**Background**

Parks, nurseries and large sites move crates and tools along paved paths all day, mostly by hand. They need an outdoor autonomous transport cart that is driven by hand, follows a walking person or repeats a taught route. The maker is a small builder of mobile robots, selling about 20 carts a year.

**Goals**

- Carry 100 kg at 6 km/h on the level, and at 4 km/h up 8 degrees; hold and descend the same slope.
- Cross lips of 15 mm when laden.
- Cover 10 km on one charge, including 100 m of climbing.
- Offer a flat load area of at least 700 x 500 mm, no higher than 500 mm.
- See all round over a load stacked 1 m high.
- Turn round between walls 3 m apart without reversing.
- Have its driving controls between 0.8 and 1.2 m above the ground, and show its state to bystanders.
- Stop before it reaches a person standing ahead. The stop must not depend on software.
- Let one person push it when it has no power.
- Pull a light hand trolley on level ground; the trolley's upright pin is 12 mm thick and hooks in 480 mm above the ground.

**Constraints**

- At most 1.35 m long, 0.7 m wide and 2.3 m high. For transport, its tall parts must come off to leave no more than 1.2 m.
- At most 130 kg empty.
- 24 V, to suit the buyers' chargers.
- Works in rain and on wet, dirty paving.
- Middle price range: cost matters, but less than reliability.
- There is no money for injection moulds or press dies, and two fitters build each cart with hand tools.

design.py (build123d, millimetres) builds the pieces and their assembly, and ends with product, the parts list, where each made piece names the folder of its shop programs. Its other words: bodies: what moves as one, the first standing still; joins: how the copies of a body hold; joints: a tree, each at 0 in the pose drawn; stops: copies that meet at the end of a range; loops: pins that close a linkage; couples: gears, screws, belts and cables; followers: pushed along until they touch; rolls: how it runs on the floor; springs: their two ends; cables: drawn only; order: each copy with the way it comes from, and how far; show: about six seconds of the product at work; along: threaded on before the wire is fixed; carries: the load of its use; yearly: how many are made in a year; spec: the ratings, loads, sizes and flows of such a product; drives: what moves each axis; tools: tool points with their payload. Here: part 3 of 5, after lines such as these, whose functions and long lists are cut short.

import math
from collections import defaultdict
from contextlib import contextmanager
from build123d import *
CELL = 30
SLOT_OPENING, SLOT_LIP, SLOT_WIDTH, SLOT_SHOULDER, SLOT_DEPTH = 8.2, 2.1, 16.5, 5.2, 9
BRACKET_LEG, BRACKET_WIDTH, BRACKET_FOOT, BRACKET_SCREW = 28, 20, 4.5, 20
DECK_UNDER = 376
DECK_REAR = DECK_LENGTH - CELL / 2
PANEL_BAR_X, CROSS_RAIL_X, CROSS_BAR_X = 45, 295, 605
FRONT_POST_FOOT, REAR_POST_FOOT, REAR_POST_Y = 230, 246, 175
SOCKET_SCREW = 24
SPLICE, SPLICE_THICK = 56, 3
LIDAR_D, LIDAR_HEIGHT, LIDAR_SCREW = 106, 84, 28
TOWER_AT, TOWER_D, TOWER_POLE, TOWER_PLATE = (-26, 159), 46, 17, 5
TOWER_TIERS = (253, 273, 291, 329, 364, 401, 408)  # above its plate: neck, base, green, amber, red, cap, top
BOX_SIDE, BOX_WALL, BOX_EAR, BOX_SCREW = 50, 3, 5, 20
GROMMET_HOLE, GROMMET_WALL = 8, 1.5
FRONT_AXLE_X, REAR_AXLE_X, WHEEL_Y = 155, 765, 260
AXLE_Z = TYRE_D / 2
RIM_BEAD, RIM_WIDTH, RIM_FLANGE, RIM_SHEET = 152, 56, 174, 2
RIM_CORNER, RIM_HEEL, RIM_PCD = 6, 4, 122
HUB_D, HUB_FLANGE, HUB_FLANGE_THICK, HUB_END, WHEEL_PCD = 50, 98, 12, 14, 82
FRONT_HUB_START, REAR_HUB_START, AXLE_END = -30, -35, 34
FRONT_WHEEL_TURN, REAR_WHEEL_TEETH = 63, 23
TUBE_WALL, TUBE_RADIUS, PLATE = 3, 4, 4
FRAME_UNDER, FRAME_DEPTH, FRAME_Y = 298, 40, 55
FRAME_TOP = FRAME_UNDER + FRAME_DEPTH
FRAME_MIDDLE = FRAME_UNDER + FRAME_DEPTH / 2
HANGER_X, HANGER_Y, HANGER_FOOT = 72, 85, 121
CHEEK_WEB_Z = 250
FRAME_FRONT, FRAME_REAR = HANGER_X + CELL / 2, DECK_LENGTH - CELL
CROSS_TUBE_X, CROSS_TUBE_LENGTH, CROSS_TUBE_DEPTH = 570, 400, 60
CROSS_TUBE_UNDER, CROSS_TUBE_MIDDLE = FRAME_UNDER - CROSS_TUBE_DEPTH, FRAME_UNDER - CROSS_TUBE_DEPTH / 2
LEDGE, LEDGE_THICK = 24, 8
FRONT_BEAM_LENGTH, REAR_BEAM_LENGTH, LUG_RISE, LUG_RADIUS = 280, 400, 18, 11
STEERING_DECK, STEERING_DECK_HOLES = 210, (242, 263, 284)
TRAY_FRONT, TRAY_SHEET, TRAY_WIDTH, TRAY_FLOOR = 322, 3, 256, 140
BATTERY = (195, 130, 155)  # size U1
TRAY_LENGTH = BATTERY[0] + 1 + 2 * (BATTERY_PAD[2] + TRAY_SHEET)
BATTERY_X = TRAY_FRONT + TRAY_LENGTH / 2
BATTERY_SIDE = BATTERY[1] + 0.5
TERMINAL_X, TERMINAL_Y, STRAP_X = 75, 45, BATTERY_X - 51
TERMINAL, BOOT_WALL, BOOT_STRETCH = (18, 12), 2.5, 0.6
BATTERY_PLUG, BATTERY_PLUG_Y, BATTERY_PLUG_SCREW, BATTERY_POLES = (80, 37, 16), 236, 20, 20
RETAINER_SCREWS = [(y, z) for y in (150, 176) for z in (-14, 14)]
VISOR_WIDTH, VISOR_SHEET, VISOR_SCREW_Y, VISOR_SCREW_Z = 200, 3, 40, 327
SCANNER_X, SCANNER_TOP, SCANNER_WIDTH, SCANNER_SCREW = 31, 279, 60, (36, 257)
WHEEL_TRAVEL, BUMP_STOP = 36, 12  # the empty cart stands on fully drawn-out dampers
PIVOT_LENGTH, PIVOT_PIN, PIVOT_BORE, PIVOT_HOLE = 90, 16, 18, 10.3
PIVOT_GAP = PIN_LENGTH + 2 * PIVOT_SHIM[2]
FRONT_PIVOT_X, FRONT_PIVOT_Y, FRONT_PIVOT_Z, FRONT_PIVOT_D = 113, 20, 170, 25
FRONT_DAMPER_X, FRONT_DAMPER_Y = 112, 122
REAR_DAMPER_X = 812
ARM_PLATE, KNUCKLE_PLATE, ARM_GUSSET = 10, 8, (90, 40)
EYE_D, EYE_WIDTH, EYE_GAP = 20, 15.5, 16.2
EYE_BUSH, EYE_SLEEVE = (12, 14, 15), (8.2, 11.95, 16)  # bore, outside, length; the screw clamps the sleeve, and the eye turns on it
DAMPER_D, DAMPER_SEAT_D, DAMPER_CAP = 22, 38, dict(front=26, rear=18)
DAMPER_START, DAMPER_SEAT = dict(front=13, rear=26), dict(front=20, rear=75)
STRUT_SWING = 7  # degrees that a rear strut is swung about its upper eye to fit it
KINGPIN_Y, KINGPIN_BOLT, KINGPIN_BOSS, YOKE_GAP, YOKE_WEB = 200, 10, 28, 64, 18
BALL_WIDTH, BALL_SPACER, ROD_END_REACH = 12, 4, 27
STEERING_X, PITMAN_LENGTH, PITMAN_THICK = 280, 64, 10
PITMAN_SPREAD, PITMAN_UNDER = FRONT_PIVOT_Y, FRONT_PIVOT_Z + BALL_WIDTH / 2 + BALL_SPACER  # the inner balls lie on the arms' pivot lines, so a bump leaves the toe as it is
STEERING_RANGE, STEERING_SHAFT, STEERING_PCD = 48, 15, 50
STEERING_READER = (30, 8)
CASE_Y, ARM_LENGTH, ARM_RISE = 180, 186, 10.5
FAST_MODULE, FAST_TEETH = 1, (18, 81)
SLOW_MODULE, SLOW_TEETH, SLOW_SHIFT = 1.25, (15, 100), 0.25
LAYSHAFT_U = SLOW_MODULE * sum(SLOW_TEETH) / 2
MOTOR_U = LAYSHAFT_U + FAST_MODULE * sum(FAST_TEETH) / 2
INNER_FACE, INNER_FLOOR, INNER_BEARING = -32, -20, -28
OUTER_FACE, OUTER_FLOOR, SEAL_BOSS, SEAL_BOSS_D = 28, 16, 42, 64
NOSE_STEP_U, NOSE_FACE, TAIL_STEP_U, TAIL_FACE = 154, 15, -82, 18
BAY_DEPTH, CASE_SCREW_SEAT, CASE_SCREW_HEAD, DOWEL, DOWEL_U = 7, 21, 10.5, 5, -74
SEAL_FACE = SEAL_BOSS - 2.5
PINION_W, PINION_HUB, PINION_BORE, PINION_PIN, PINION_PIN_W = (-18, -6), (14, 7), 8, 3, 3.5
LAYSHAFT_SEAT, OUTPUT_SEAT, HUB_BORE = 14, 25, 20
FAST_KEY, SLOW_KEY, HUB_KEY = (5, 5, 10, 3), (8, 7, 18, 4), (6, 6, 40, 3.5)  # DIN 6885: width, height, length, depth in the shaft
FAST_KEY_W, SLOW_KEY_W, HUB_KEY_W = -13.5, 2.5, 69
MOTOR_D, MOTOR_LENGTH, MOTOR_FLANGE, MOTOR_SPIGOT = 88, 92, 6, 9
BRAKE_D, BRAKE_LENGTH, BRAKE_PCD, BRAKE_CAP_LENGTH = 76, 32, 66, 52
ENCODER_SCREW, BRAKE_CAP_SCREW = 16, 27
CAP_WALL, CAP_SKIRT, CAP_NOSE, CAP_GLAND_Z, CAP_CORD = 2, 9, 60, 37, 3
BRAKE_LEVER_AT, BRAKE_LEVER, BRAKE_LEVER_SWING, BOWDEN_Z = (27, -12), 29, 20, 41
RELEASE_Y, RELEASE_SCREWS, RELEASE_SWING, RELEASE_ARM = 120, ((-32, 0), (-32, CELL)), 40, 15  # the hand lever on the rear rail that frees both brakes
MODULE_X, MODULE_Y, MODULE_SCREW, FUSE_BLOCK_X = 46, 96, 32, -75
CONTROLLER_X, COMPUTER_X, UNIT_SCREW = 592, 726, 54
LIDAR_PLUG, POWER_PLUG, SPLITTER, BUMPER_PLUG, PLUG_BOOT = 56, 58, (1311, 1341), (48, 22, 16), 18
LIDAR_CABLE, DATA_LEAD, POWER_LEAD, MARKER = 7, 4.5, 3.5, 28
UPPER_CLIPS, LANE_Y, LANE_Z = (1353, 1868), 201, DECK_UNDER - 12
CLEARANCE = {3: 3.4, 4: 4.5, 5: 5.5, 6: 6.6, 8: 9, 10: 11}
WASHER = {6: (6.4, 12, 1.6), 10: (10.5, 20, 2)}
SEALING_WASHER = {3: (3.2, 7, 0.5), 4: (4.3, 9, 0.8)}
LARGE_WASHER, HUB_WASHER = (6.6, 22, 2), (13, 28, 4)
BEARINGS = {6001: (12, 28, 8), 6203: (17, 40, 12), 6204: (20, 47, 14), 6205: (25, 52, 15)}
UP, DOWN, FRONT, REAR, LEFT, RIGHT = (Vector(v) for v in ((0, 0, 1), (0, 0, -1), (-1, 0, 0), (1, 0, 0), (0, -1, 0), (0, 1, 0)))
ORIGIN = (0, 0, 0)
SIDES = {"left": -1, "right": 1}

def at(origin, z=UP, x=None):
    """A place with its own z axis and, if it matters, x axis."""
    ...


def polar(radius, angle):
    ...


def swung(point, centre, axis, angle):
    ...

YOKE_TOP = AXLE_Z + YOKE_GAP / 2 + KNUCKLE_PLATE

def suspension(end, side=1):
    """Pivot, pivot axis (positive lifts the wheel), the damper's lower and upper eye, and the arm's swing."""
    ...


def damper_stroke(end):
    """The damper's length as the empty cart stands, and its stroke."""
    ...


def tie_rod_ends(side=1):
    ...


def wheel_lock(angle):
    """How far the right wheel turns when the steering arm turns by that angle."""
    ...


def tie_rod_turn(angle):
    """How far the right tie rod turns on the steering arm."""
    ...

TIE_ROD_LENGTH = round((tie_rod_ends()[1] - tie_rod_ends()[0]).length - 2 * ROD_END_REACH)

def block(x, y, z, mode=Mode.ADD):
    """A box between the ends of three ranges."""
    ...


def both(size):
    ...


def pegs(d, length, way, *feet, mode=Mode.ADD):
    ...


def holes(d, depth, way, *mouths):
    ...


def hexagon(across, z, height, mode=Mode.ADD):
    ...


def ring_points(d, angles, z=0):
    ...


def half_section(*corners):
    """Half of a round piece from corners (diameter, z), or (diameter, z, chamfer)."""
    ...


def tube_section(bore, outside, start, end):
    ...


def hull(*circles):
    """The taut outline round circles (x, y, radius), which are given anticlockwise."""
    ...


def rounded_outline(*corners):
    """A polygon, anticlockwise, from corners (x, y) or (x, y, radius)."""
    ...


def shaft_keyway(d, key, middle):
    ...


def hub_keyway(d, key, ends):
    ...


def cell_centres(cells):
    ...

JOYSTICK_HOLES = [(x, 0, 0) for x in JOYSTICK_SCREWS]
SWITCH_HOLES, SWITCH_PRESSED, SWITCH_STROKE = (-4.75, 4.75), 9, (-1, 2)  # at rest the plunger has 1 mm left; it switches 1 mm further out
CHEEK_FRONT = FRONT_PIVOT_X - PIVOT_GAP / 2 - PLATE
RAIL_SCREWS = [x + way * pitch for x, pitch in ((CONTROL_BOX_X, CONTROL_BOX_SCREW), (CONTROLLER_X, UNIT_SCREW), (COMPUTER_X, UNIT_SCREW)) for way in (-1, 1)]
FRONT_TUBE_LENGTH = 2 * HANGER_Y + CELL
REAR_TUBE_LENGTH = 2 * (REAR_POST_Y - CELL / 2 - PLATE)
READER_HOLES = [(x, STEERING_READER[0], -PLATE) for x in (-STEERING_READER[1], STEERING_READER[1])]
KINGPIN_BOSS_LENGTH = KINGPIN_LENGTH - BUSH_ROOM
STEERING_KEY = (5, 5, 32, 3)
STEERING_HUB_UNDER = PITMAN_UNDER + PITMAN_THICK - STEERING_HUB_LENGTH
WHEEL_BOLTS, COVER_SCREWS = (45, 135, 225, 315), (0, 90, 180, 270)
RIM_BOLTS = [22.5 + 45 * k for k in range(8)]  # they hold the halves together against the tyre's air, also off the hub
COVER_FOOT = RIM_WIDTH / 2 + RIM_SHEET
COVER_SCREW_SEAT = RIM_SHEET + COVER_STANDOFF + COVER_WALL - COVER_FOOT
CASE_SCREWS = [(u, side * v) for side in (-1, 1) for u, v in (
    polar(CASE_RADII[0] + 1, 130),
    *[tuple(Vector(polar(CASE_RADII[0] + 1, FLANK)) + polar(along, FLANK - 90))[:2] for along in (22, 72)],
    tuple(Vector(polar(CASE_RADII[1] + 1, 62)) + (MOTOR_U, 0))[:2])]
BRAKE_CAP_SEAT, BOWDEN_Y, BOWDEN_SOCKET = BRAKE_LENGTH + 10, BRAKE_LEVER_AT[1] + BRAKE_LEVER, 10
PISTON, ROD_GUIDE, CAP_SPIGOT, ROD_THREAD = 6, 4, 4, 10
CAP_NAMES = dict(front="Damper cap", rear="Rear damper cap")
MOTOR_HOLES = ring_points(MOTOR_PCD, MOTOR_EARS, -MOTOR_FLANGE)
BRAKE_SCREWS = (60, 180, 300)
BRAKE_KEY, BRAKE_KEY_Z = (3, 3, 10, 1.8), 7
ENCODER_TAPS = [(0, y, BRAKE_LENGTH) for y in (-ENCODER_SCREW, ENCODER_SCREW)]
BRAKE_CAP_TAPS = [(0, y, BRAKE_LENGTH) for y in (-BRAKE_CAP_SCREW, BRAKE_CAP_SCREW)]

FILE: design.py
def make_brake_lever():
    """Turns the cam that lifts the armature plate, whose springs turn it back; the origin is its pin, in the brake's end face."""
    with BuildPart() as lever:
        extrude(hull((0, 0, 3.5), (0, BRAKE_LEVER, 3.5)), 3)
        pegs(6, 7.5, DOWN, ORIGIN)
        pegs(5, BOWDEN_Z - BRAKE_LENGTH + 2, UP, (0, BRAKE_LEVER, 0))
    return lever.part


RELEASE_LEVEL, RELEASE_HALF, RELEASE_PAIR = 17, 13, 6  # the handle's middle above the foot; half the housing's width; between the two cables


def make_release_lever():
    """Foot and housing, with the handle's lock and a switch inside; the handle turns about z, and the cables leave toward -y."""
    with BuildPart() as housing:
        extrude(hull((12, 0, 10), *[(x, y, 10) for x, y in reversed(RELEASE_SCREWS)]), BRACKET_FOOT)
        with BuildSketch():
            RectangleRounded(44, 2 * RELEASE_HALF, 3)
        extrude(amount=RELEASE_LEVEL + 9)
        fan = Pos(0, 0, RELEASE_LEVEL) * hull((0, 0, 6), (40, 0, 6), (*polar(40, RELEASE_SWING), 6))
        extrude(fan, 5.1, both=True, mode=Mode.SUBTRACT)
        holes(6.1, 16, UP, (0, 0, RELEASE_LEVEL - 8))
        holes(2, RELEASE_HALF, RIGHT, *[(RELEASE_ARM, -RELEASE_HALF, RELEASE_LEVEL + z) for z in both(RELEASE_PAIR)])
        holes(CLEARANCE[6], BRACKET_FOOT, UP, *RELEASE_SCREWS)
    return housing.part


def make_release_handle():
    with BuildPart() as handle:
        extrude(Pos(0, 0, RELEASE_LEVEL) * hull((0, 0, 5.95), (50, 0, 5.95)), 5, both=True)
        pegs(6, 15.8, UP, (0, 0, RELEASE_LEVEL - 7.9))
        extrude(Pos(0, 0, RELEASE_LEVEL) * hull((52, 0, 8), (125, 0, 10)), 6, both=True)
    return handle.part


def make_brake_disc():
    with BuildPart() as disc:
        revolve(half_section((10, 0.05), (57, 0.05), (57, 5.55), (18, 5.55), (18, 14), (10, 14)), Axis.Z)
        hub_keyway(10, BRAKE_KEY, (0, 14))
    return disc.part


def make_motor_encoder():
    with BuildPart() as encoder:
        revolve(half_section((20.6, 0), (25, 0), (25, 13, 1), (0, 13), (0, 11.6), (20.6, 11.6)), Axis.Z)
        with BuildSketch():
            SlotOverall(2 * ENCODER_SCREW + 7, 9, rotation=90)
            Circle(10.3, mode=Mode.SUBTRACT)
        extrude(amount=3)
        block((-24, -11), both(12), (2, 12))
        holes(CLEARANCE[3], 3, UP, (0, -ENCODER_SCREW, 0), (0, ENCODER_SCREW, 0))
    return encoder.part


STEERING_MOTOR_LENGTH = 161
STEERING_TAPS = ring_points(STEERING_PCD, (45, 135, 225, 315))
STEERING_SHAFT_END = STEERING_HUB_UNDER + 0.5 - STEERING_DECK
STEERING_KEY_Z = STEERING_SHAFT_END + 1 + STEERING_KEY[2] / 2


def make_steering_motor():
    """The mounting face is z = 0; the gearbox lies above it, then the motor."""
    with BuildPart() as motor:
        revolve(half_section((20.1, -3), (32, -3, 0.5), (32, 0), (62, 0, 1), (62, 68, 1), (58, 68), (58, STEERING_MOTOR_LENGTH, 3), (0, STEERING_MOTOR_LENGTH), (0, 26.1), (36.2, 26.1), (36.2, 17.9), (20.1, 17.9)), Axis.Z)
        pegs(13, 8, RIGHT, (0, 27, STEERING_MOTOR_LENGTH - 14))
        holes(5, 11, UP, *STEERING_TAPS)
    return motor.part


def make_steering_shaft():
    with BuildPart() as shaft:
        revolve(half_section((0, STEERING_SHAFT_END), (STEERING_SHAFT - 0.03, STEERING_SHAFT_END, 0.5), (STEERING_SHAFT - 0.03, -5), (20, -5), (20, 18), (36, 18), (36, 26), (0, 26)), Axis.Z)
        shaft_keyway(STEERING_SHAFT, STEERING_KEY, STEERING_KEY_Z)
        holes(6, 14, UP, (0, 0, STEERING_SHAFT_END))
    return shaft.part


def make_steering_ring():
    height = STEERING_DECK - 5 - PITMAN_UNDER - PITMAN_THICK
    with BuildPart() as ring:
        revolve(half_section((STEERING_SHAFT, 0), (27, 0), (27, height - 8), (40, height - 8), (40, height), (STEERING_SHAFT, height)), Axis.Z)
        hub_keyway(STEERING_SHAFT, STEERING_KEY, (0, height))
    return ring.part


def make_steering_reader():
    """Its foot lies on z = 0, its screws on the x axis, and its face looks along -y at the ring."""
    with BuildPart() as reader:
        block(both(23), (20.3 - STEERING_READER[0], 10), (-9, 0))
        fillet(reader.edges().filter_by(Axis.Z), 1.5)
        holes(CLEARANCE[3], 9, DOWN, *[(x, 0, 0) for x, _, _ in READER_HOLES])
    return reader.part


# ---------------------------------------------------------------- bought: supply, controls and sensors


def make_battery():
    length, width, height = BATTERY
    with BuildPart() as battery:
        block(both(length), both(width), (0, height))
        fillet(battery.edges().filter_by(Axis.Z), 5)
        chamfer(battery.edges().group_by(Axis.Z)[0], 2.5)
        with BuildSketch(Plane.XY.offset(height - 18)):
            Rectangle(length + 2, width + 2)
            RectangleRounded(length - 2, width - 2, 4, mode=Mode.SUBTRACT)
        extrude(amount=1.5, mode=Mode.SUBTRACT)
        pegs(*TERMINAL, UP, *[(x, TERMINAL_Y, height) for x in (-TERMINAL_X, TERMINAL_X)])
    return battery.part


TERMINAL_LEAD = 7  # above the battery's top


def make_terminal_boot():
    """Stretched over a terminal with its screw and lug; the lead leaves along y."""
    d, height = TERMINAL[0] - BOOT_STRETCH, TERMINAL[1]
    with BuildPart() as boot:
        revolve(half_section((d, 0), (d + 2 * BOOT_WALL, 0), (d + 2 * BOOT_WALL, height + BOOT_WALL, 1.5), (0, height + BOOT_WALL), (0, height), (d, height)), Axis.Z)
        pegs(10, 10, RIGHT, (0, d / 2, TERMINAL_LEAD))
        holes(6.2, 12, RIGHT, (0, d / 2 - 2, TERMINAL_LEAD))
    return boot.part


def make_terminal_fuse():
    with BuildPart() as fuse:
        add(make_terminal_boot())
        block(both(20), both(20), (TERMINAL[1], TERMINAL[1] + 14))
    return fuse.part


def make_battery_plug():
    """A mated pair along x, its two poles side by side; the origin is the screw of the half that stays."""
    length, width, height = BATTERY_PLUG
    with BuildPart() as plug:
        block((BATTERY_PLUG_SCREW - length, BATTERY_PLUG_SCREW), both(width), (0, height))
        fillet(plug.edges().filter_by(Axis.X), 2)
        holes(CLEARANCE[6], height, UP, ORIGIN)
        holes(13, height, UP, (0, 0, BOX_EAR))
    return plug.part


def make_battery_strap():
    low, high = -TRAY_SHEET, BATTERY[2]
    with BuildPart() as strap:
        with BuildSketch(Plane.YZ):
            with Locations((0, (low + high) / 2)):
                RectangleRounded(2 * BATTERY_SIDE + 3, high - low + 3, 1.5)
                Rectangle(2 * BATTERY_SIDE, high - low, mode=Mode.SUBTRACT)
        extrude(amount=10, both=True)
    return strap.part


UNIT_FLANGE = 3
UNIT_HOLES = [(x, y, 0) for x in (-UNIT_SCREW, UNIT_SCREW) for y in (-FRAME_Y, FRAME_Y)]


def finned_unit(width, height, sockets):
    """A finned aluminium housing on a flange, with sockets in both ends."""
    length = 2 * UNIT_SCREW - 16
    with BuildPart() as unit:
        block(both(2 * UNIT_SCREW + 16), both(width), (0, UNIT_FLANGE))
        block(both(length), both(width), (UNIT_FLANGE, height))
        with Locations((0, 0, height)):
            with GridLocations(8, 0, 10, 1):
                Box(5, width, 14, mode=Mode.SUBTRACT)
        for side in (-1, 1):
            pegs(16, 10, RIGHT * side, *[(x, side * width / 2, 20) for x in sockets])
        holes(CLEARANCE[5], UNIT_FLANGE, UP, *UNIT_HOLES)
    return unit.part


CONTROLLER_WIDTH, COMPUTER_WIDTH, SOCKET_XS = 150, 190, (-33, -11, 11, 33)


def make_motor_controller():
    return finned_unit(CONTROLLER_WIDTH, 42, SOCKET_XS)


def make_computer():
    return finned_unit(COMPUTER_WIDTH, 62, SOCKET_XS)


def module_base(width, height):
    """A potted body between two screw ears."""
    with BuildPart() as module:
        with BuildSketch():
            RectangleRounded(2 * MODULE_SCREW + 10, 16, 4)
        extrude(amount=3)
        with BuildSketch():
            RectangleRounded(2 * MODULE_SCREW - 12, width, 3)
        extrude(amount=height)
        holes(CLEARANCE[4], 3, UP, (-MODULE_SCREW, 0, 0), (MODULE_SCREW, 0, 0))
    return module.part


def make_converter():
    with BuildPart() as converter:
        add(module_base(50, 26))
        with Locations((0, 0, 26)):
            with GridLocations(7, 0, 6, 1):
                Box(4, 50, 10, mode=Mode.SUBTRACT)
    return converter.part


def make_steering_driver():
    with BuildPart() as driver:
        add(module_base(50, 18))
        block(both(40), (12, 22), (18, 27))
    return driver.part


def make_contactor():
    with BuildPart() as contactor:
        add(module_base(36, 14))
        pegs(34, 16, UP, (0, 0, 14))
        pegs(8, 5, UP, (-10, 0, 30), (10, 0, 30))
    return contactor.part


def make_main_fuse():
    with BuildPart() as holder:
        add(module_base(26, 16))
        block(both(22), both(12), (16, 22))
        pegs(8, 10, UP, (-18, 0, 16), (18, 0, 16))
    return holder.part


FUSE_WAYS, FUSE_BLOCK_HEIGHT = dict(logic=-18, steering=-6, charging=6, minus=18), 24


def make_fuse_block():
    """Three blade fuses, each between two terminals; the fourth place holds the minus bar and the terminals of the charger's inhibit."""
    with BuildPart() as fuses:
        add(module_base(30, FUSE_BLOCK_HEIGHT))
        for x in list(FUSE_WAYS.values())[:3]:
            block((x - 2, x + 2), both(11), (FUSE_BLOCK_HEIGHT, FUSE_BLOCK_HEIGHT + 8))
    return fuses.part


def make_main_switch():
    with BuildPart() as switch:
        revolve(half_section((0, -10), (22, -10, 0.8), (22, 0), (30, 0), (30, 8, 1), (0, 8)), Axis.Z)
        block(both(30), both(7), (8, 20))
    return switch.part

def make_cable_gland():
    with BuildPart() as gland:
        revolve(half_section((10.4, -8), (16, -8, 0.7), (16, 0), (22, 0), (22, 1.5), (16, 1.5), (16, 8), (19, 8), (19, 22, 3.5), (10.4, 22)), Axis.Z)
        hexagon(19, 1.5, 4.5)
        hexagon(19.5, 8, 8)
        holes(10.4, 22, UP, (0, 0, 0))
    return gland.part


def make_grommet():
    bore, flange, thick = 5, 12, 1.8
    with BuildPart() as grommet:
        revolve(half_section((bore, -thick), (flange, -thick, 0.6), (flange, 0), (GROMMET_HOLE, 0), (GROMMET_HOLE, GROMMET_WALL), (flange, GROMMET_WALL), (flange, GROMMET_WALL + thick, 0.6), (bore, GROMMET_WALL + thick)), Axis.Z)
    return grommet.part


STOP_TRAVEL, STOP_COLLAR = 4, 9


def make_stop_button():
    """The yellow collar sits on z = 0; the contacts lie in the threaded barrel behind it."""
    with BuildPart() as body:
        revolve(half_section((0, -22), (15, -22), (15, -11), (16, -10), (16, 0), (36, 0), (36, STOP_COLLAR, 2), (12.1, STOP_COLLAR), (12.1, 7), (16.1, 7), (16.1, 5 - STOP_TRAVEL), (0, 5 - STOP_TRAVEL)), Axis.Z)
    return body.part


def make_stop_head():
    under = STOP_COLLAR + STOP_TRAVEL
    with BuildPart() as head:
        revolve(half_section((0, 5), (16, 5), (16, 7), (12, 7), (12, under), (40, under, 1), (40, under + 7), (33, under + 10), (18, under + 11.5), (0, under + 12)), Axis.Z)
        holes(4, 9, UP, *ring_points(42, range(0, 360, 20), under))
    return head.part


def make_push_button():
    with BuildPart() as button:
        revolve(half_section((0, -18), (16, -18, 1), (16, 0), (20, 0), (20, 7, 0.8), (15, 7), (15, 8.5, 0.5), (0, 8.5)), Axis.Z)
    return button.part


PLUNGER_AT = Vector(-2.5, 2.5, 3.2)


def make_bumper_switch():
    """Lies on z = 0 with its holes on the x axis; its plunger runs along y."""
    with BuildPart() as switch:
        block(both(19.8), (-2.9, 7.3), (0, 6.4))
        holes(3.6, 1 + SWITCH_STROKE[1] - SWITCH_STROKE[0], RIGHT, PLUNGER_AT + RIGHT * (1 + SWITCH_STROKE[0]))
        holes(2.1, 3, RIGHT, PLUNGER_AT + RIGHT * 2)
        for x in (-8, 0.8, 8):
            block((x - 0.25, x + 0.25), (-10.4, -2.9), (1.8, 4.6))
        holes(2.35, 6.4, UP, *[(x, 0, 0) for x in SWITCH_HOLES])
    return switch.part


def make_switch_plunger():
    """Drawn pressed."""
    with BuildPart() as plunger:
        pegs(3.5, 1, RIGHT, PLUNGER_AT + RIGHT * 1)
        pegs(2, SWITCH_PRESSED - PLUNGER_AT.Y - 1, RIGHT, PLUNGER_AT + RIGHT * 1)
    return plunger.part


def make_inline_plug(length, width, height):
    """A mated pair of sealed plugs along z."""
    with BuildPart() as plug:
        block(both(height), both(width), both(0.6 * length))
        fillet(plug.edges().filter_by(Axis.Z), 2.5)
        for way in (-1, 1):
            pegs(0.75 * height, length / 2, UP * way, (0, 0, 0))
    return plug.part


def make_plug_boot():
    with BuildPart() as boot:
        revolve(half_section((5, 0), (11, 0), (11, 5), (7, PLUG_BOOT), (5, PLUG_BOOT)), Axis.Z)
    return boot.part


def make_lidar_plug():
    """A network coupler with a plug in each end; their boots are left out"""
    with BuildPart() as plug:
        block(both(16), both(18), both(32))
        fillet(plug.edges().filter_by(Axis.Z), 2)
        block(both(9), both(11), both(LIDAR_PLUG))
    return plug.part


def make_power_plug():
    """A barrel plug in its socket."""
    half = [(0, POWER_PLUG / 2), (5.5, POWER_PLUG / 2), (7, 20), (9, 19), (9, 1), (7, 0.5)]
    with BuildPart() as plug:
        revolve(half_section(*half, *[(d, -z) for d, z in reversed(half)]), Axis.Z)
    return plug.part


def make_lead_splitter():
    length = SPLITTER[1] - SPLITTER[0]
    with BuildPart() as splitter:
        revolve(half_section((0, 0), (10, 0, 1), (10, length - 8), (8, length), (0, length)), Axis.Z)
    return splitter.part


def make_cable_tie():
    """Round two leads that lie side by side along x."""
    with BuildPart() as tie:
        with BuildSketch():
            SlotOverall(DATA_LEAD + POWER_LEAD + 4, DATA_LEAD + 2.6)
            with Locations((0, DATA_LEAD / 2 + 2.6)):
                Rectangle(4.5, 4)
            SlotOverall(DATA_LEAD + POWER_LEAD + 2, DATA_LEAD + 0.6, mode=Mode.SUBTRACT)
        extrude(amount=1.8, both=True)
    return tie.part


def make_charging_socket():
    """Hangs under the rear rail in its rubber boot."""
    with BuildPart() as socket:
        block(both(26), (-SOCKET_SCREW - 10, 14), (-BRACKET_FOOT, 0))
        revolve(Rot(0, -14, 0) * half_section((0, -66), (27, -66, 3), (27, -36), (19, -26), (19, -4), (0, -4)), Axis((0, 0, 0), swung(UP, (0, 0, 0), RIGHT, -14)))
        holes(CLEARANCE[6], BRACKET_FOOT, DOWN, (0, -SOCKET_SCREW, 0))
    return socket.part


def make_scanner():
    """Hangs from z = 0, its window below the visor's edge."""
    with BuildPart() as scanner:
        block(both(48), both(SCANNER_WIDTH), (-44, 0))
        fillet(scanner.edges().filter_by(Axis.Z), 5)
        revolve(half_section((0, -78), (40, -78, 2), (40, -70), (46, -48), (46, -44), (0, -44)), Axis.Z)
        holes(4, 8, DOWN, (0, -18, 0), (0, 18, 0))
    return scanner.part


LIDAR_TAPS = [(x, y, 0) for x in (-LIDAR_SCREW, LIDAR_SCREW) for y in (-LIDAR_SCREW, LIDAR_SCREW)]
LIDAR_WINDOW, LIDAR_LEAD = (26, LIDAR_HEIGHT - 7), (20, 15)


def make_lidar_base():
    with BuildPart() as base:
        revolve(half_section((0, 0), (LIDAR_D, 0, 1), (LIDAR_D, LIDAR_WINDOW[0]), (0, LIDAR_WINDOW[0])), Axis.Z)
        pegs(17, LIDAR_LEAD[0] + 2, FRONT, (2 - LIDAR_D / 2, 0, LIDAR_LEAD[1]))
        holes(4, 9, UP, *LIDAR_TAPS)
    return base.part


def make_lidar_window():
    """With the spinning head that it hides."""
    with BuildPart() as window:
        revolve(tube_section(0, LIDAR_D - 1, *LIDAR_WINDOW), Axis.Z)
    return window.part


def make_lidar_top():
    with BuildPart() as top:
        revolve(half_section((0, LIDAR_WINDOW[1]), (LIDAR_D, LIDAR_WINDOW[1]), (LIDAR_D, LIDAR_HEIGHT, 1), (0, LIDAR_HEIGHT)), Axis.Z)
        with Locations((0, 0, LIDAR_HEIGHT)):
            with PolarLocations(LIDAR_D / 2 - 8, 48):
                Box(20, 2.6, 6, mode=Mode.SUBTRACT)  # cooling fins
    return top.part


def make_tower_pole():
    """Pole, upper nut and base; z = 0 lies on the tower's plate."""
    neck, base, green = TOWER_TIERS[:3]
    with BuildPart() as pole:
        revolve(half_section((9, -14), (TOWER_POLE, -14, 0.8), (TOWER_POLE, neck), (31, neck, 1), (33, base - 4), (TOWER_D - 4, base), (TOWER_D - 2, green), (0, green), (0, base), (9, base)), Axis.Z)
        hexagon(24, 0, 12)
        holes(9, 12, UP, (0, 0, 0))
    return pole.part


def make_tower_lens(tier):
    low, high = TOWER_TIERS[2 + tier], TOWER_TIERS[3 + tier]
    ribs = [corner for k in range(1, 6) for z in [low + (high - low) * k / 6] for corner in ((TOWER_D, z - 2), (TOWER_D - 0.7, z), (TOWER_D, z + 2))]
    with BuildPart() as lens:
        revolve(half_section((0, low), (TOWER_D, low, 0.6), *ribs, (TOWER_D, high, 0.6), (0, high)), Axis.Z)
    return lens.part


def make_tower_cap():
    low, high = TOWER_TIERS[-2:]
    with BuildPart() as cap:
        revolve(half_section((0, low), (TOWER_D, low), (TOWER_D, high, 3), (0, high)), Axis.Z)
    return cap.part


# Sections of the joystick's housing along x from the stick's axis: x, width, underside, seam, top
JOYSTICK_ROWS = [(-44, 26, 16, 34, 58), (-38, 54, 7, 34, 67), (-26, 74, 3, 34, 70), (-8, 82, 2, 34, 70), (14, 82, 2, 35, 71), (36, 80, 3, 38, 73),
                 (54, 78, 17, 43, 76), (72, 76, 34, 50, 80), (94, 73, 47, 60, 84), (116, 68, 59, 70, 88), (134, 58, 69, 78, 89), (144, 38, 77, 82, 88)]
JOYSTICK_NECK = 70


def make_joystick():
    def section(x, width, low, seam, top, grow=0):
        half, shoulder = width / 2 + grow, min(0.3 * width, 0.75 * (top - seam))
        belly = min(0.25 * width, 0.6 * (seam - low))
        return Plane.YZ.offset(x) * rounded_outline((-0.8 * half, low - grow, belly), (0.8 * half, low - grow, belly), (half, seam), (0.93 * half, top + grow, shoulder), (-0.93 * half, top + grow, shoulder), (-half, seam))

    def lip(x, width, low, seam, top):
        """Where the two shells meet."""
        half = width / 2 + 1.2
        return Plane.YZ.offset(1.015 * x) * rounded_outline((-half, seam - 1), (half, seam - 1), (half, seam + 1), (-half, seam + 1))

    with BuildPart() as plug:  # the lead's angled plug
        pegs(32, 25, UP, (-59, -40, 0))
        fillet(plug.edges().group_by(Axis.Z)[-1], 10)
        extrude(Plane.XY.offset(1) * hull((-56, -40, 10), (-36, -46, 12), (-22, -16, 10)), 14)
    with BuildPart() as housing:
        loft([section(*row).face() for row in JOYSTICK_ROWS])
        loft([lip(*row).face() for row in JOYSTICK_ROWS])
        with BuildSketch():
            with Locations((4, 0)):
                SlotOverall(70, 44)
        extrude(amount=8)
        pegs(46, 8, DOWN, (0, 0, JOYSTICK_NECK + 2))
        extrude(Plane.XZ * rounded_outline((76, 78), (114, 82), (113, 103, 2), (74, 100, 2)), 16, both=True)  # the display's hood
        for strap in ((68, 76, 24, 50, 80), (100, 71, 52, 63, 86)):  # the straps that hold it
            extrude(section(*strap, 2), 9)
        add(plug.part)
        holes(4, 10, UP, *JOYSTICK_HOLES)
    return housing.part


def make_joystick_knob():
    """The knob with its bellows. It tilts 18 degrees each way inside the bought unit, and is drawn fixed"""
    folds = [(40, 0), (40, 3), (53, 7), (53, 9), (36, 14), (46, 19), (46, 21), (32, 26), (52, 31), (52, 33), (30, 39), (19, 46), (22, 56), (22, 64), (18, 72, 2), (0, 73)]
    with BuildPart() as knob:
        revolve(half_section((0, 0), *folds), Axis.Z)
    return knob.part


def barbed_legs(length):
    """They snap into a slot that runs along x."""
    half, leg = SLOT_OPENING / 2, 1
    barb = [(half - leg, 0), (half - leg, -6), (half - 0.4, -6), (half + 0.4, -SLOT_LIP), (half, -SLOT_LIP), (half, 0)]
    for angle in (0, 180):
        extrude(Rot(0, 0, angle) * (Plane.YZ * rounded_outline(*barb)), length / 2, both=True)


def make_cable_clip():
    length = 10
    with BuildPart() as clip:
        block(both(length), both(18), (0, 2))
        barbed_legs(length)
        pegs(11, length, REAR, (-length / 2, 0, 7))
        holes(7.6, length, REAR, (-length / 2, 0, 7))
    return clip.part


def make_slot_cover():
    """Keeps a cable in its slot."""
    length = 30
    with BuildPart() as cover:
        block(both(length), both(10), (0, 0.8))
        barbed_legs(length)
    return cover.part


def make_cable_hanger():
    """Carries a flat bundle across the slot."""
    width, drop = 46, DECK_UNDER - LANE_Z + 6
    with BuildPart() as hanger:
        with BuildSketch(Plane.XZ):
            with Locations((0, drop / 2)):
                RectangleRounded(width, drop, 4)
                RectangleRounded(width - 4, drop - 4, 2, mode=Mode.SUBTRACT)
        extrude(amount=7, both=True)
        barbed_legs(16)
    return hanger.part


# ---------------------------------------------------------------- putting it together: each copy's place, body and step
# Machine screws that have no lock nut are set with medium thread locker.

PLACES, BODIES = defaultdict(list), defaultdict(list, chassis=[])
ORDER, JOINS, JOINTS, STOPS, LOOPS, COUPLES, FOLLOWERS, SPRINGS, DRIVES, WHEELS = ([] for _ in range(10))
NOW = dict(frame=Location(), body="chassis", steps=ORDER)
HERE = Location()


@contextmanager
def working(**changes):
    before = dict(NOW)
    NOW.update(changes)
    yield
    NOW.update(before)


def within(place=HERE, body=None):
    """What follows is placed from there, and moves with that body."""
    return working(frame=NOW["frame"] * place, body=body or NOW["body"])


def point(local):
    return (NOW["frame"] * Pos(local)).position


def direction(local):
    return (point(local) - point((0, 0, 0))).normalized()


def copy(piece, place=HERE, body=None):
    PLACES[piece].append(NOW["frame"] * place)
    name = f"{piece}-{len(PLACES[piece])}"
    BODIES[body or NOW["body"]].append(name)
    return name


def put(names, way=UP, travel=60, **more):
    NOW["steps"].append({"put": list(names), "from": direction(way), "travel": travel, **more})
    return names


def fit(piece, place=HERE, way=None, travel=60, body=None, **joins):
    """Puts one copy in, along its own z unless a way is given; weld=, press= and the like name what it is joined to."""
    (name,) = put([copy(piece, place, body)], way or place.z_axis.direction, travel)
    JOINS.extend([name, other, how] for how, others in joins.items() for other in others)
    return name


def screws(piece, way, *seats, travel=None):
    """Screws, nuts or washers that come in together from one side."""
    return put([copy(piece, at(seat, way)) for seat in seats], way, travel or float(piece.rpartition("x")[2] if "x" in piece[-5:] else 20) + 5)


def sealed_screws(piece, size, *seats):
    screws(f"Sealing washer M{size}", UP, *seats)
    screws(piece, UP, *[Vector(seat) + UP * SEALING_WASHER[size][2] for seat in seats], travel=30)


@contextmanager
def bench(name, way=UP, travel=100, **more):
    """What follows is built aside, and then put in as one."""
    steps = []
    with working(steps=steps):
        yield
    name = f"{name} {1 + sum(step.get('group', '').startswith(name) for step in ORDER)}"
    ORDER.append({"group": name, "steps": steps})
    put(["@" + name], way, travel, **more)


def hinge(name, on, centre, axis, **more):
    JOINTS.append({"name": name, "type": "hinge", "on": on, "moves": name, "at": point(centre), "axis": direction(axis), **more})


def slide(name, on, centre, axis, ends, between):
    JOINTS.append({"name": name, "type": "slide", "on": on, "moves": name, "at": point(centre), "axis": direction(axis), "range": ends})
    STOPS.extend({"joint": name, "at": end, "between": pair} for end, pair in zip(ends, between))


def rivet_nuts(normal, host, *spots):
    """Each is set with a pulling tool, which folds its neck behind the wall; the fold is left out"""
    JOINS.extend([nut, host, "crimp"] for nut in screws("Rivet nut", normal, *spots, travel=15))


def hammer_nuts(normal, along, *spots, size=6):
    """Each drops into the slot under its spot and is turned a quarter."""
    for spot in spots:
        seat = Vector(spot) - normal * SLOT_LIP
        put([copy(f"Hammer nut M{size}", at(seat, normal, along))], normal, 12, turn={"at": point(seat), "axis": direction(normal), "angle": 90})


@contextmanager
def screwed_on(normal, along, grip, *spots, screw=None, clear=14):
    """What follows is screwed to slots that run along a profile's face."""
    hammer_nuts(normal, along, *spots)
    yield
    screws(screw or ("Screw M6x12" if grip > 3 else "Screw M6x10"), normal, *[Vector(spot) + normal * grip for spot in spots], travel=grip + clear)


@contextmanager
def screwed_by_ears(normal, along, thickness, *spots):
    """What follows is of plastic, and takes washers."""
    with screwed_on(normal, along, thickness + WASHER[6][2], *spots, screw="Screw M6x14" if thickness <= BOX_EAR else "Screw M6x20"):
        yield
        screws("Washer M6", normal, *[Vector(spot) + normal * thickness for spot in spots])


def bracket(corner, one, other, across=False, piece="Corner bracket", reach=BRACKET_SCREW, clear=14):
    """A bracket in a corner, a leg along each way; across: the first leg lies across its slot."""
    corner = Vector(corner)
    with screwed_on(one, other, BRACKET_FOOT, corner + other * reach, clear=clear):
        with screwed_on(other, one.cross(other) if across else one, BRACKET_FOOT, corner + one * (CELL / 2 if across else reach), clear=clear):
            fit(piece, at(corner, one.cross(other), one), one + other, 20)


def splice(centre, normal, along):
    spots = [Vector(centre) + along * u + normal.cross(along) * v for u in cell_centres(2) for v in cell_centres(2)]
    with screwed_on(normal, along, SPLICE_THICK, *spots):
        fit("Splice plate", at(centre, normal, along), travel=20)


def capped(piece, start, way, length, wide=None, caps=(False, False), cap="End cap"):
    """A profile with a cap pressed into its start, its end or both."""
    bar = fit(piece, at(start, way, wide))
    for wanted, end, outward in zip(caps, (Vector(start), Vector(start) + way * length), (-way, way)):
        if wanted:
            fit(cap, at(end, outward, wide), travel=12, press=[bar])


def bearing(number, place, way, ring, seat, standing, travel=50):
    """The ring that turns is pressed to its seat; the other slides into place, and stands with that body."""
    rings = {name: copy(f"Bearing {number} {name} ring", place, None if name == ring else standing) for name in ("outer", "inner")}
    put(rings.values(), way, travel)
    JOINS.append([rings[ring], seat, "press"])


def key(piece, sizes, d, middle):
    return fit(piece, at((d / 2 - sizes[3], 0, middle), REAR, UP), travel=10)


def flipped(side):
    """Turns a flat piece of the right side over for the left."""
    return Rot(90 - 90 * side, 0, 0)


def weld_chassis():
    rails = {side: fit("Chassis rail", at((FRAME_FRONT, side * FRAME_Y, FRAME_MIDDLE), REAR), UP) for side in (-1, 1)}
    on_rails = list(rails.values())
    front = fit("Front tube", at((HANGER_X, -FRONT_TUBE_LENGTH / 2, FRAME_MIDDLE), RIGHT, FRONT), FRONT, weld=on_rails)
    rear = fit("Rear tube", at((DECK_REAR, -REAR_TUBE_LENGTH / 2, FRAME_MIDDLE), RIGHT, FRONT), REAR, weld=on_rails)
    cross = fit("Cross tube", at((CROSS_TUBE_X, -CROSS_TUBE_LENGTH / 2, CROSS_TUBE_MIDDLE), RIGHT, FRONT), DOWN, weld=on_rails)
    front_beam = fit("Front beam", at((FRONT_DAMPER_X, -FRONT_BEAM_LENGTH / 2, FRAME_TOP + CELL / 2), RIGHT), UP, weld=on_rails)
    rear_beam = fit("Rear beam", at((REAR_DAMPER_X, -REAR_BEAM_LENGTH / 2, FRAME_TOP + CELL / 2), RIGHT), UP, weld=on_rails)
    cheeks = [fit("Pivot cheek", at((FRONT_PIVOT_X + way * (PIVOT_GAP + PLATE) / 2, 0, FRONT_PIVOT_Z), REAR), DOWN, weld=held) for way, held in ((-1, [front]), (1, on_rails))]
    fit("Cheek web", at((FRONT_PIVOT_X, 0, CHEEK_WEB_Z), RIGHT), DOWN, 140, weld=cheeks)
    tray = fit("Battery tray", Pos(BATTERY_X, 0, TRAY_FLOOR), DOWN, weld=on_rails)
    deck = fit("Steering deck", Pos(STEERING_X, 0, STEERING_DECK), DOWN, 140, weld=[cheeks[1], tray])
    for side in (-1, 1):
        outward = RIGHT * side
        fit("Post plate", at((HANGER_X, side * (FRONT_TUBE_LENGTH + PLATE) / 2, FRONT_POST_FOOT), RIGHT, FRONT), outward, weld=[front])
        plate = fit("Post plate", at((DECK_REAR, side * (REAR_TUBE_LENGTH + PLATE) / 2, REAR_POST_FOOT), RIGHT, FRONT), outward, weld=[rear])
        fit("Post ledge", Pos(DECK_REAR, side * ((REAR_TUBE_LENGTH + LEDGE) / 2 - PLATE), REAR_POST_FOOT), DOWN, 20, weld=[plate])
        fit("Post ledge", Pos(CROSS_RAIL_X, side * (HANGER_Y + (CELL - LEDGE) / 2), FRONT_POST_FOOT), FRONT, weld=[deck])
        fit("Pivot bracket", Pos(suspension("rear", side)[0]), DOWN, weld=[cross])
        for offset in both(EYE_GAP + PLATE):
            fit("Damper lug", at(suspension("front", side)[3] + REAR * offset, REAR, LEFT), DOWN, 30, weld=[front_beam])
            fit("Damper lug", at(suspension("rear", side)[3] + RIGHT * offset, RIGHT, REAR), DOWN, 30, weld=[rear_beam])
    for side in (-1, 1):  # once the chassis is welded and coated
        outward = RIGHT * side
        rivet_nuts(UP, rails[side], *[(x, side * FRAME_Y, FRAME_TOP) for x in RAIL_SCREWS])
        rivet_nuts(FRONT, front, (HANGER_X - CELL / 2, side * VISOR_SCREW_Y, VISOR_SCREW_Z))
        rivet_nuts(FRONT, cheeks[0], (CHEEK_FRONT, side * SCANNER_SCREW[0], SCANNER_SCREW[1]))
        rivet_nuts(FRONT, cross, *[(CROSS_TUBE_X - CELL / 2, side * y, CROSS_TUBE_MIDDLE + z) for y, z in RETAINER_SCREWS])
        fit("Battery pad", at((BATTERY_X + side * (TRAY_LENGTH / 2 - TRAY_SHEET), 0, TRAY_FLOOR + BATTERY[2] / 2), FRONT * side), travel=20, glue=[tray])
        fit("Tube plug", at((CROSS_TUBE_X, side * CROSS_TUBE_LENGTH / 2, CROSS_TUBE_MIDDLE), outward), travel=20, press=[cross])
        for beam, x, length in ((front_beam, FRONT_DAMPER_X, FRONT_BEAM_LENGTH), (rear_beam, REAR_DAMPER_X, REAR_BEAM_LENGTH)):
            fit("Beam plug", at((x, side * length / 2, FRAME_TOP + CELL / 2), outward), travel=20, press=[beam])


def pivot_bushes(tube, axis, length=PIVOT_LENGTH, pin="Pivot pin", body="chassis"):
    """Bushes and pin, about the origin."""
    for way in (axis, -axis):
        fit("Pivot bush", at(way * length / 2, way), travel=20, press=[tube])
    fit(pin, at((0, 0, 0), axis), travel=length + 10, body=body)


def shims(centre, axis, gap, way):
    """They take up the room that a pin needs to go into its fork; shims 0.1 to 1 thick are picked to suit the fork as welded."""
    put([copy("Pivot shim", at(centre + end * gap / 2, -end)) for end in (axis, -axis)], way, 50)


def hang_arm(end, name, side):
    """Bolts an arm's pin between its cheeks, and fits its spring and damper."""
    pivot, axis, lower, upper, swing = suspension(end, side)
    length, stroke = damper_stroke(end)
    arm, damper, rod = (f"{name} {end} {part}" for part in ("arm", "damper", "damper rod"))
    shims(pivot, axis, PIVOT_GAP, DOWN)
    for way in (axis, -axis):
        seat = pivot + way * (PIVOT_GAP / 2 + PLATE)
        screws("Washer M10", way, seat, travel=10)
        screws("Bolt M10x20", way, seat + way * WASHER[10][2])
    hinge(arm, "chassis", pivot, axis, range=[0, swing], holds_by="load")  # the cart's weight and the ground move it against its spring
    along, bore = (upper - lower).normalized(), REAR if end == "front" else RIGHT * -side
    title, seat = end.capitalize(), DAMPER_SEAT[end]
    way_in = {}
    if end == "rear":  # it comes in from the side, ahead of the post's ledge, is pushed up between the lugs, and is swung into the tail's fork
        way_in = dict(turn={"at": upper, "axis": LEFT, "angle": STRUT_SWING}, path=[swung(-along, Vector(ORIGIN), LEFT, STRUT_SWING) * 30, RIGHT * side * 80])
    with bench("strut", RIGHT * side, 80, **way_in), within(at(lower, along, bore), damper):
        pair = put([copy(f"{title} damper"), copy(f"{title} damper rod", body=rod)])
        stop = fit("Bump stop", Pos(0, 0, length - DAMPER_CAP[end] - CAP_SPIGOT - BUMP_STOP), travel=30, body=rod, press=pair[1:])
        spring = fit(f"{title} spring", Pos(0, 0, seat), travel=length, body=damper if end == "front" else rod)
        cap = fit(CAP_NAMES[end], Pos(0, 0, length), travel=20, body=rod)
        for z, eye, turning, standing in ((0, pair[0], damper, arm), (length, cap, rod, "chassis")):
            fit("Eye bush", at((-EYE_BUSH[2] / 2, 0, z), REAR), travel=20, body=turning, press=[eye])
            fit("Eye sleeve", at((-EYE_SLEEVE[2] / 2, 0, z), REAR), travel=20, body=standing)
    lean = along.cross((upper - swung(lower, pivot, axis, swing)).normalized()).dot(bore)
    hinge(rod, "chassis", upper, bore, range=sorted([0, round(math.degrees(math.asin(lean)), 1)]))
    slide(damper, rod, lower, along, [0, round(stroke, 2)], [pair, [stop, pair[0]]])
    STOPS.append({"joint": arm, "at": swing, "between": [stop, pair[0]]})
    LOOPS.append({"between": [arm, damper], "at": lower, "axis": bore})
    SPRINGS.append({"copy": spring, "from": [damper, lower + along * seat], "to": [rod, upper - along * DAMPER_CAP[end]]})
    for body, eye, grip in (("chassis", upper, EYE_GAP + 2 * PLATE), (arm, lower, EYE_GAP + 2 * PLATE if end == "front" else 2 * TAIL_FACE)):
        with within(body=body):
            screws("Screw M8x35" if grip < 30 else "Screw M8x50", -bore, eye - bore * grip / 2)
            screws("Lock nut M8", bore, eye + bore * grip / 2)


def fit_front_corner(name, side):
    arm, knuckle, outward = f"{name} front arm", f"{name} knuckle", RIGHT * side
    pivot, _, lower, _, _ = suspension("front", side)
    kingpin = Vector(FRONT_AXLE_X, side * KINGPIN_Y, AXLE_Z)
    with bench("front arm", outward, 100), within(body=arm):
        plate = fit("Front arm", Pos(kingpin.X, kingpin.Y, FRONT_PIVOT_Z) * flipped(side))
        tube = fit("Front pivot tube", at(pivot, REAR), -outward, weld=[plate])
        boss = fit("Kingpin boss", Pos(kingpin), outward, weld=[plate])
        fit("Arm gusset", at((kingpin.X, kingpin.Y - side * KINGPIN_BOSS / 2, FRONT_PIVOT_Z - ARM_PLATE / 2), FRONT * side, -outward), DOWN, weld=[plate, boss])
        for offset in both(EYE_GAP + PLATE):
            fit("Damper lug", at(lower + REAR * offset, REAR), UP, weld=[plate])
        with within(Pos(kingpin)):
            pivot_bushes(boss, UP, KINGPIN_BOSS_LENGTH, "Kingpin", knuckle)
        with within(Pos(pivot)):
            pivot_bushes(tube, REAR)
    hang_arm("front", name, side)
    with within(Pos(kingpin), knuckle):
        with bench("knuckle", outward):
            web = fit("Knuckle web", at(outward * YOKE_WEB, outward))
            for piece, way in (("Knuckle arm", UP), ("Knuckle ear", DOWN)):
                fit(piece, Pos(way * (YOKE_GAP + KNUCKLE_PLATE) / 2) * flipped(side), -outward, weld=[web])
            fit("Stub axle", at(outward * (WHEEL_Y - KINGPIN_Y), outward), weld=[web])
        shims(Vector(ORIGIN), UP, YOKE_GAP, FRONT)
        for piece, way in (("Screw M10x100", UP), ("Lock nut M10", DOWN)):
            screws("Washer M10", way, way * (YOKE_TOP - AXLE_Z))
            screws(piece, way, way * (YOKE_TOP - AXLE_Z + WASHER[10][2]))
        hinge(knuckle, arm, (0, 0, 0), UP, range=sorted(round(side * wheel_lock(way * STEERING_RANGE)) for way in (-1, 1)))


def fit_motor(arm, rotor, lever):
    """Motor, pinion, brake and encoder, about the motor's mounting face."""
    turned = Rot(0, 0, 180 / FAST_TEETH[0])
    pair = put([copy("Drive motor"), copy("Drive motor armature", turned, rotor)])
    fit("Motor seal", Pos(0, 0, MOTOR_SPIGOT - 7), travel=45, press=pair[:1])
    with within(turned, rotor):
        key("Key 3x3x10", BRAKE_KEY, 10, -MOTOR_LENGTH - BRAKE_KEY_Z)
        pinion = fit("Motor pinion", Pos(0, 0, -INNER_FACE), travel=35)
        fit("Spring pin 3x14", at((0, -PINION_HUB[0] / 2, PINION_PIN_W - INNER_FACE), RIGHT), travel=20, press=[pinion])
    end, pin = at((0, 0, -MOTOR_LENGTH), DOWN), (*BRAKE_LEVER_AT, BRAKE_LENGTH)
    brake = put([copy("Brake", end), copy("Brake lever", end * Pos(pin), lever), copy("Brake disc", turned * end, rotor)], DOWN)
    with within(end):
        hinge(lever, arm, pin, UP, range=[0, BRAKE_LEVER_SWING])
        STOPS.extend({"joint": lever, "at": angle, "between": brake[1::-1]} for angle in (0, BRAKE_LEVER_SWING))
        screws("Screw M4x40", UP, *ring_points(BRAKE_PCD, BRAKE_SCREWS, BRAKE_LENGTH))
        _, ring = put([copy("Motor encoder", Pos(0, 0, BRAKE_LENGTH)), copy("Motor encoder ring", Pos(0, 0, BRAKE_LENGTH + 1.5), rotor)], UP, 20)
        JOINS.append([ring, pair[1], "press"])
        screws("Screw M3x8", UP, *[Vector(tap) + UP * 3 for tap in ENCODER_TAPS])
        with bench("brake cap", UP, 70):
            cap = fit("Brake cap")
            fit("Cap O-ring", Pos(0, 0, -CAP_SKIRT / 2), DOWN, 10, press=[cap])
            put([copy("Gland nut", at((CAP_WALL - CAP_NOSE, 0, CAP_GLAND_Z), REAR, UP))], REAR, path=[direction(REAR) * 30, direction(DOWN) * 70])
            fit("Cable gland", at((-CAP_NOSE, 0, CAP_GLAND_Z), FRONT, UP), travel=25)  # its seal has two holes
        sealed_screws("Screw M3x16", 3, *[(x, y, BRAKE_CAP_SEAT) for x, y, _ in BRAKE_CAP_TAPS])
    return pair, pinion


def drive_frame(side):
    return at((REAR_AXLE_X, side * CASE_Y, AXLE_Z), RIGHT * side, FRONT * polar(1, ARM_RISE)[0] + UP * polar(1, ARM_RISE)[1])


REAR_WHEEL_TURN = Rot(0, 0, REAR_WHEEL_TEETH * 360 / SLOW_TEETH[1])


def fit_drive_unit(name, side):
    arm, wheel, layshaft, rotor, lever = (f"{name} {part}" for part in ("rear arm", "rear wheel", "layshaft", "rotor", "brake lever"))
    with bench("drive unit", DOWN, 150), within(drive_frame(side), arm):
        inner = fit("Inner case")
        tube = fit("Rear pivot tube", Pos(ARM_LENGTH, 0, 0), DOWN, press=[inner])
        with bench("gear train", UP, 60):  # the bearings are pressed on by their inner rings; both shafts are lowered into the case in mesh
            with bench("layshaft"), within(Pos(LAYSHAFT_U, 0, 0), layshaft):
                lay = fit("Layshaft")
                key("Key 5x5x10", FAST_KEY, LAYSHAFT_SEAT, FAST_KEY_W)
                fast = fit("Fast gear", way=DOWN, travel=25, press=[lay])
                for w, way in ((INNER_BEARING, DOWN), (OUTER_FLOOR, UP)):
                    bearing(6001, Pos(0, 0, w), way, "inner", lay, arm)
            with bench("output shaft", FRONT, 45), within(REAR_WHEEL_TURN, wheel):
                shaft = fit("Output shaft")
                key("Key 8x7x18", SLOW_KEY, OUTPUT_SEAT, SLOW_KEY_W)
                slow = fit("Slow gear", way=DOWN, travel=45, press=[shaft])
                for number, w, way in ((6204, INNER_BEARING, DOWN), (6205, OUTER_FLOOR, UP)):
                    bearing(number, Pos(0, 0, w), way, "inner", shaft, arm, 105)
        fit("Dowel 5x16", Pos(DOWEL_U, 0, -8), travel=15, press=[inner])
        with bench("outer case", UP, 120):  # the gears are packed with grease, and the split is closed with liquid gasket; a lever in the tail's gap parts it again
            outer = fit("Outer case")
            fit("Output seal", at((0, 0, SEAL_FACE), DOWN), travel=45, press=[outer])
        screws("Screw M6x35", UP, *[(u, v, CASE_SCREW_SEAT) for u, v in CASE_SCREWS], travel=45)
        fit("Seal sleeve", travel=90, body=wheel)
        with within(Pos(MOTOR_U, 0, INNER_FACE)):
            with bench("motor", DOWN, 45):
                motor, pinion = fit_motor(arm, rotor, lever)
            screws("Screw M5x16", DOWN, *MOTOR_HOLES)
        with within(Pos(ARM_LENGTH, 0, NOSE_FACE - PIVOT_LENGTH / 2)):
            pivot_bushes(tube, UP)
    hang_arm("rear", name, side)
    with within(drive_frame(side)):
        for body, u in ((wheel, 0), (layshaft, LAYSHAFT_U), (rotor, MOTOR_U)):
            hinge(body, arm, (u, 0, 0), DOWN * side)
    COUPLES.append({"follows": layshaft, "drive": wheel, "ratio": -SLOW_TEETH[1] / SLOW_TEETH[0], "between": [lay, slow]})
    COUPLES.append({"follows": rotor, "drive": layshaft, "ratio": -FAST_TEETH[1] / FAST_TEETH[0], "between": [pinion, fast]})
    COUPLES.append({"follows": lever, "drive": "release handle", "ratio": BRAKE_LEVER_SWING / RELEASE_SWING, "cable": True})
    DRIVES.append({"joint": wheel, "by": motor, "rated": 28, "peak": 60, "speed": 640, "brake": True})  # 30:1; 6 km/h on the level, 4 km/h laden on 8 degrees, which ask 25 N m


def fit_steering():
    with within(Pos(STEERING_X, 0, STEERING_DECK)):
        motor = put([copy("Steering motor"), copy("Steering motor shaft", body="steering arm")], UP, 130)
        screws("Screw M5x12", DOWN, *[(x, y, -PLATE) for x, y, _ in STEERING_TAPS])
        under, end = PITMAN_UNDER - STEERING_DECK, STEERING_HUB_UNDER - STEERING_DECK
        with within(body="steering arm"):
            key("Key 5x5x32", STEERING_KEY, STEERING_SHAFT, STEERING_KEY_Z)
        put([copy("Steering encoder ring", Pos(0, 0, under + PITMAN_THICK), "steering arm"), copy("Steering encoder", Pos(0, STEERING_READER[0], -PLATE))], DOWN, 40)
        screws("Screw M3x12", DOWN, *[Vector(hole) + DOWN * 9 for hole in READER_HOLES])
        with within(body="steering arm"):
            with bench("steering arm", DOWN, 30):
                hub = fit("Steering hub", Pos(0, 0, end))
                fit("Steering arm", Pos(0, 0, under), travel=20, weld=[hub])
            screws("Large washer", DOWN, (0, 0, end), travel=10)
            screws("Screw M6x12", DOWN, (0, 0, end - LARGE_WASHER[2]))
        hinge("steering arm", "chassis", (0, 0, 0), UP, range=[-STEERING_RANGE, STEERING_RANGE])
    DRIVES.append({"joint": "steering arm", "by": motor, "rated": 40, "peak": 80, "speed": 58, "brake": False})
    for name, side in SIDES.items():
        rod, knuckle = f"{name} tie rod", f"{name} knuckle"
        inner, outer = tie_rod_ends(side)
        along = (outer - inner).normalized()
        spare = ((outer - inner).length - TIE_ROD_LENGTH) / 2
        for body, centre in (("steering arm", inner), (knuckle, outer)):
            fit("Ball spacer", Pos(centre + UP * BALL_WIDTH / 2), DOWN, 15, body)
        with bench("tie rod", DOWN, 120), within(body=rod):
            fit("Tie rod", at(inner + along * spare, along))
            for centre, way, holder in ((inner, -along, "steering arm"), (outer, along, knuckle)):
                with bench("rod end", way, 25):
                    put([copy("Rod end", at(centre, way, UP.cross(way))), copy("Rod end ball", Pos(centre), holder)])
                    fit("Thin nut M8", at(centre - way * spare, way), -way, 25)
        for body, centre in (("steering arm", inner), (knuckle, outer)):
            with within(body=body):
                screws("Screw M8x25", DOWN, centre + DOWN * BALL_WIDTH / 2)
        turn = sorted(round(side * tie_rod_turn(way * STEERING_RANGE)) for way in (-1, 1))
        JOINTS.append({"name": rod, "type": "ball", "on": "steering arm", "moves": rod, "at": inner, "axis": UP, "range": {"tilt": [-12, 12], "lean": [-12, 12], "turn": turn}})
        LOOPS.append({"type": "ball", "between": [rod, knuckle], "at": outer, "axis": UP})

def fit_wheel(end, name, side):
    wheel, knuckle = f"{name} {end} wheel", f"{name} knuckle"
    place = at((FRONT_AXLE_X, side * WHEEL_Y, AXLE_Z), RIGHT * side) * Rot(0, 0, FRONT_WHEEL_TURN) if end == "front" else drive_frame(side) * REAR_WHEEL_TURN * Pos(0, 0, WHEEL_Y - CASE_Y)
    with within(place, wheel):
        if end == "front":
            with bench("front hub", UP, 70):
                hub = fit("Front hub")
                bearing(6203, Pos(0, 0, FRONT_HUB_START), DOWN, "outer", hub, knuckle)
                fit("Bearing spacer", Pos(0, 0, FRONT_HUB_START + BEARINGS[6203][2]), travel=40, body=knuckle)
                bearing(6203, Pos(0, 0, HUB_END - BEARINGS[6203][2]), UP, "outer", hub, knuckle)
            hinge(wheel, knuckle, (0, 0, 0), DOWN * side)
        else:
            key("Key 6x6x40", HUB_KEY, HUB_BORE, HUB_KEY_W + CASE_Y - WHEEL_Y)
            fit("Rear hub", travel=70)
        with within(body=knuckle if end == "front" else wheel):
            screws("Hub washer", UP, (0, 0, HUB_END))
            screws("Lock nut M12", UP, (0, 0, HUB_END + HUB_WASHER[2]))
        with bench("wheel"):
            tyre, _ = put([copy("Tyre"), copy("Inner tube")])
            for turn in (Rot(0, 180, 0), HERE):
                JOINS.append([tyre, fit("Rim half", turn, travel=45), "press"])  # the tyre's air presses its beads on the rim
            screws("Screw M6x14", UP, *ring_points(RIM_PCD, RIM_BOLTS, RIM_SHEET))
            screws("Lock nut M6", DOWN, *ring_points(RIM_PCD, RIM_BOLTS, -RIM_SHEET))
        screws("Screw M8x16", UP, *ring_points(WHEEL_PCD, WHEEL_BOLTS, RIM_SHEET))
        screws("Cover standoff", UP, *ring_points(WHEEL_PCD, COVER_SCREWS, RIM_SHEET))
        fit("Wheel cover", Pos(0, 0, COVER_FOOT), travel=20)
        screws("Screw M4x10", UP, *ring_points(WHEEL_PCD, COVER_SCREWS, COVER_FOOT + COVER_SCREW_SEAT), travel=20)
    WHEELS.append([wheel, tyre])


def through_wall(piece, nut, place, wall, nut_way=None):
    """A gland, button or switch with its nut behind the wall."""
    with within(place):
        fit(nut, at(DOWN * wall, DOWN), nut_way, 90 if nut_way else 8)
        return fit(piece, travel=25)
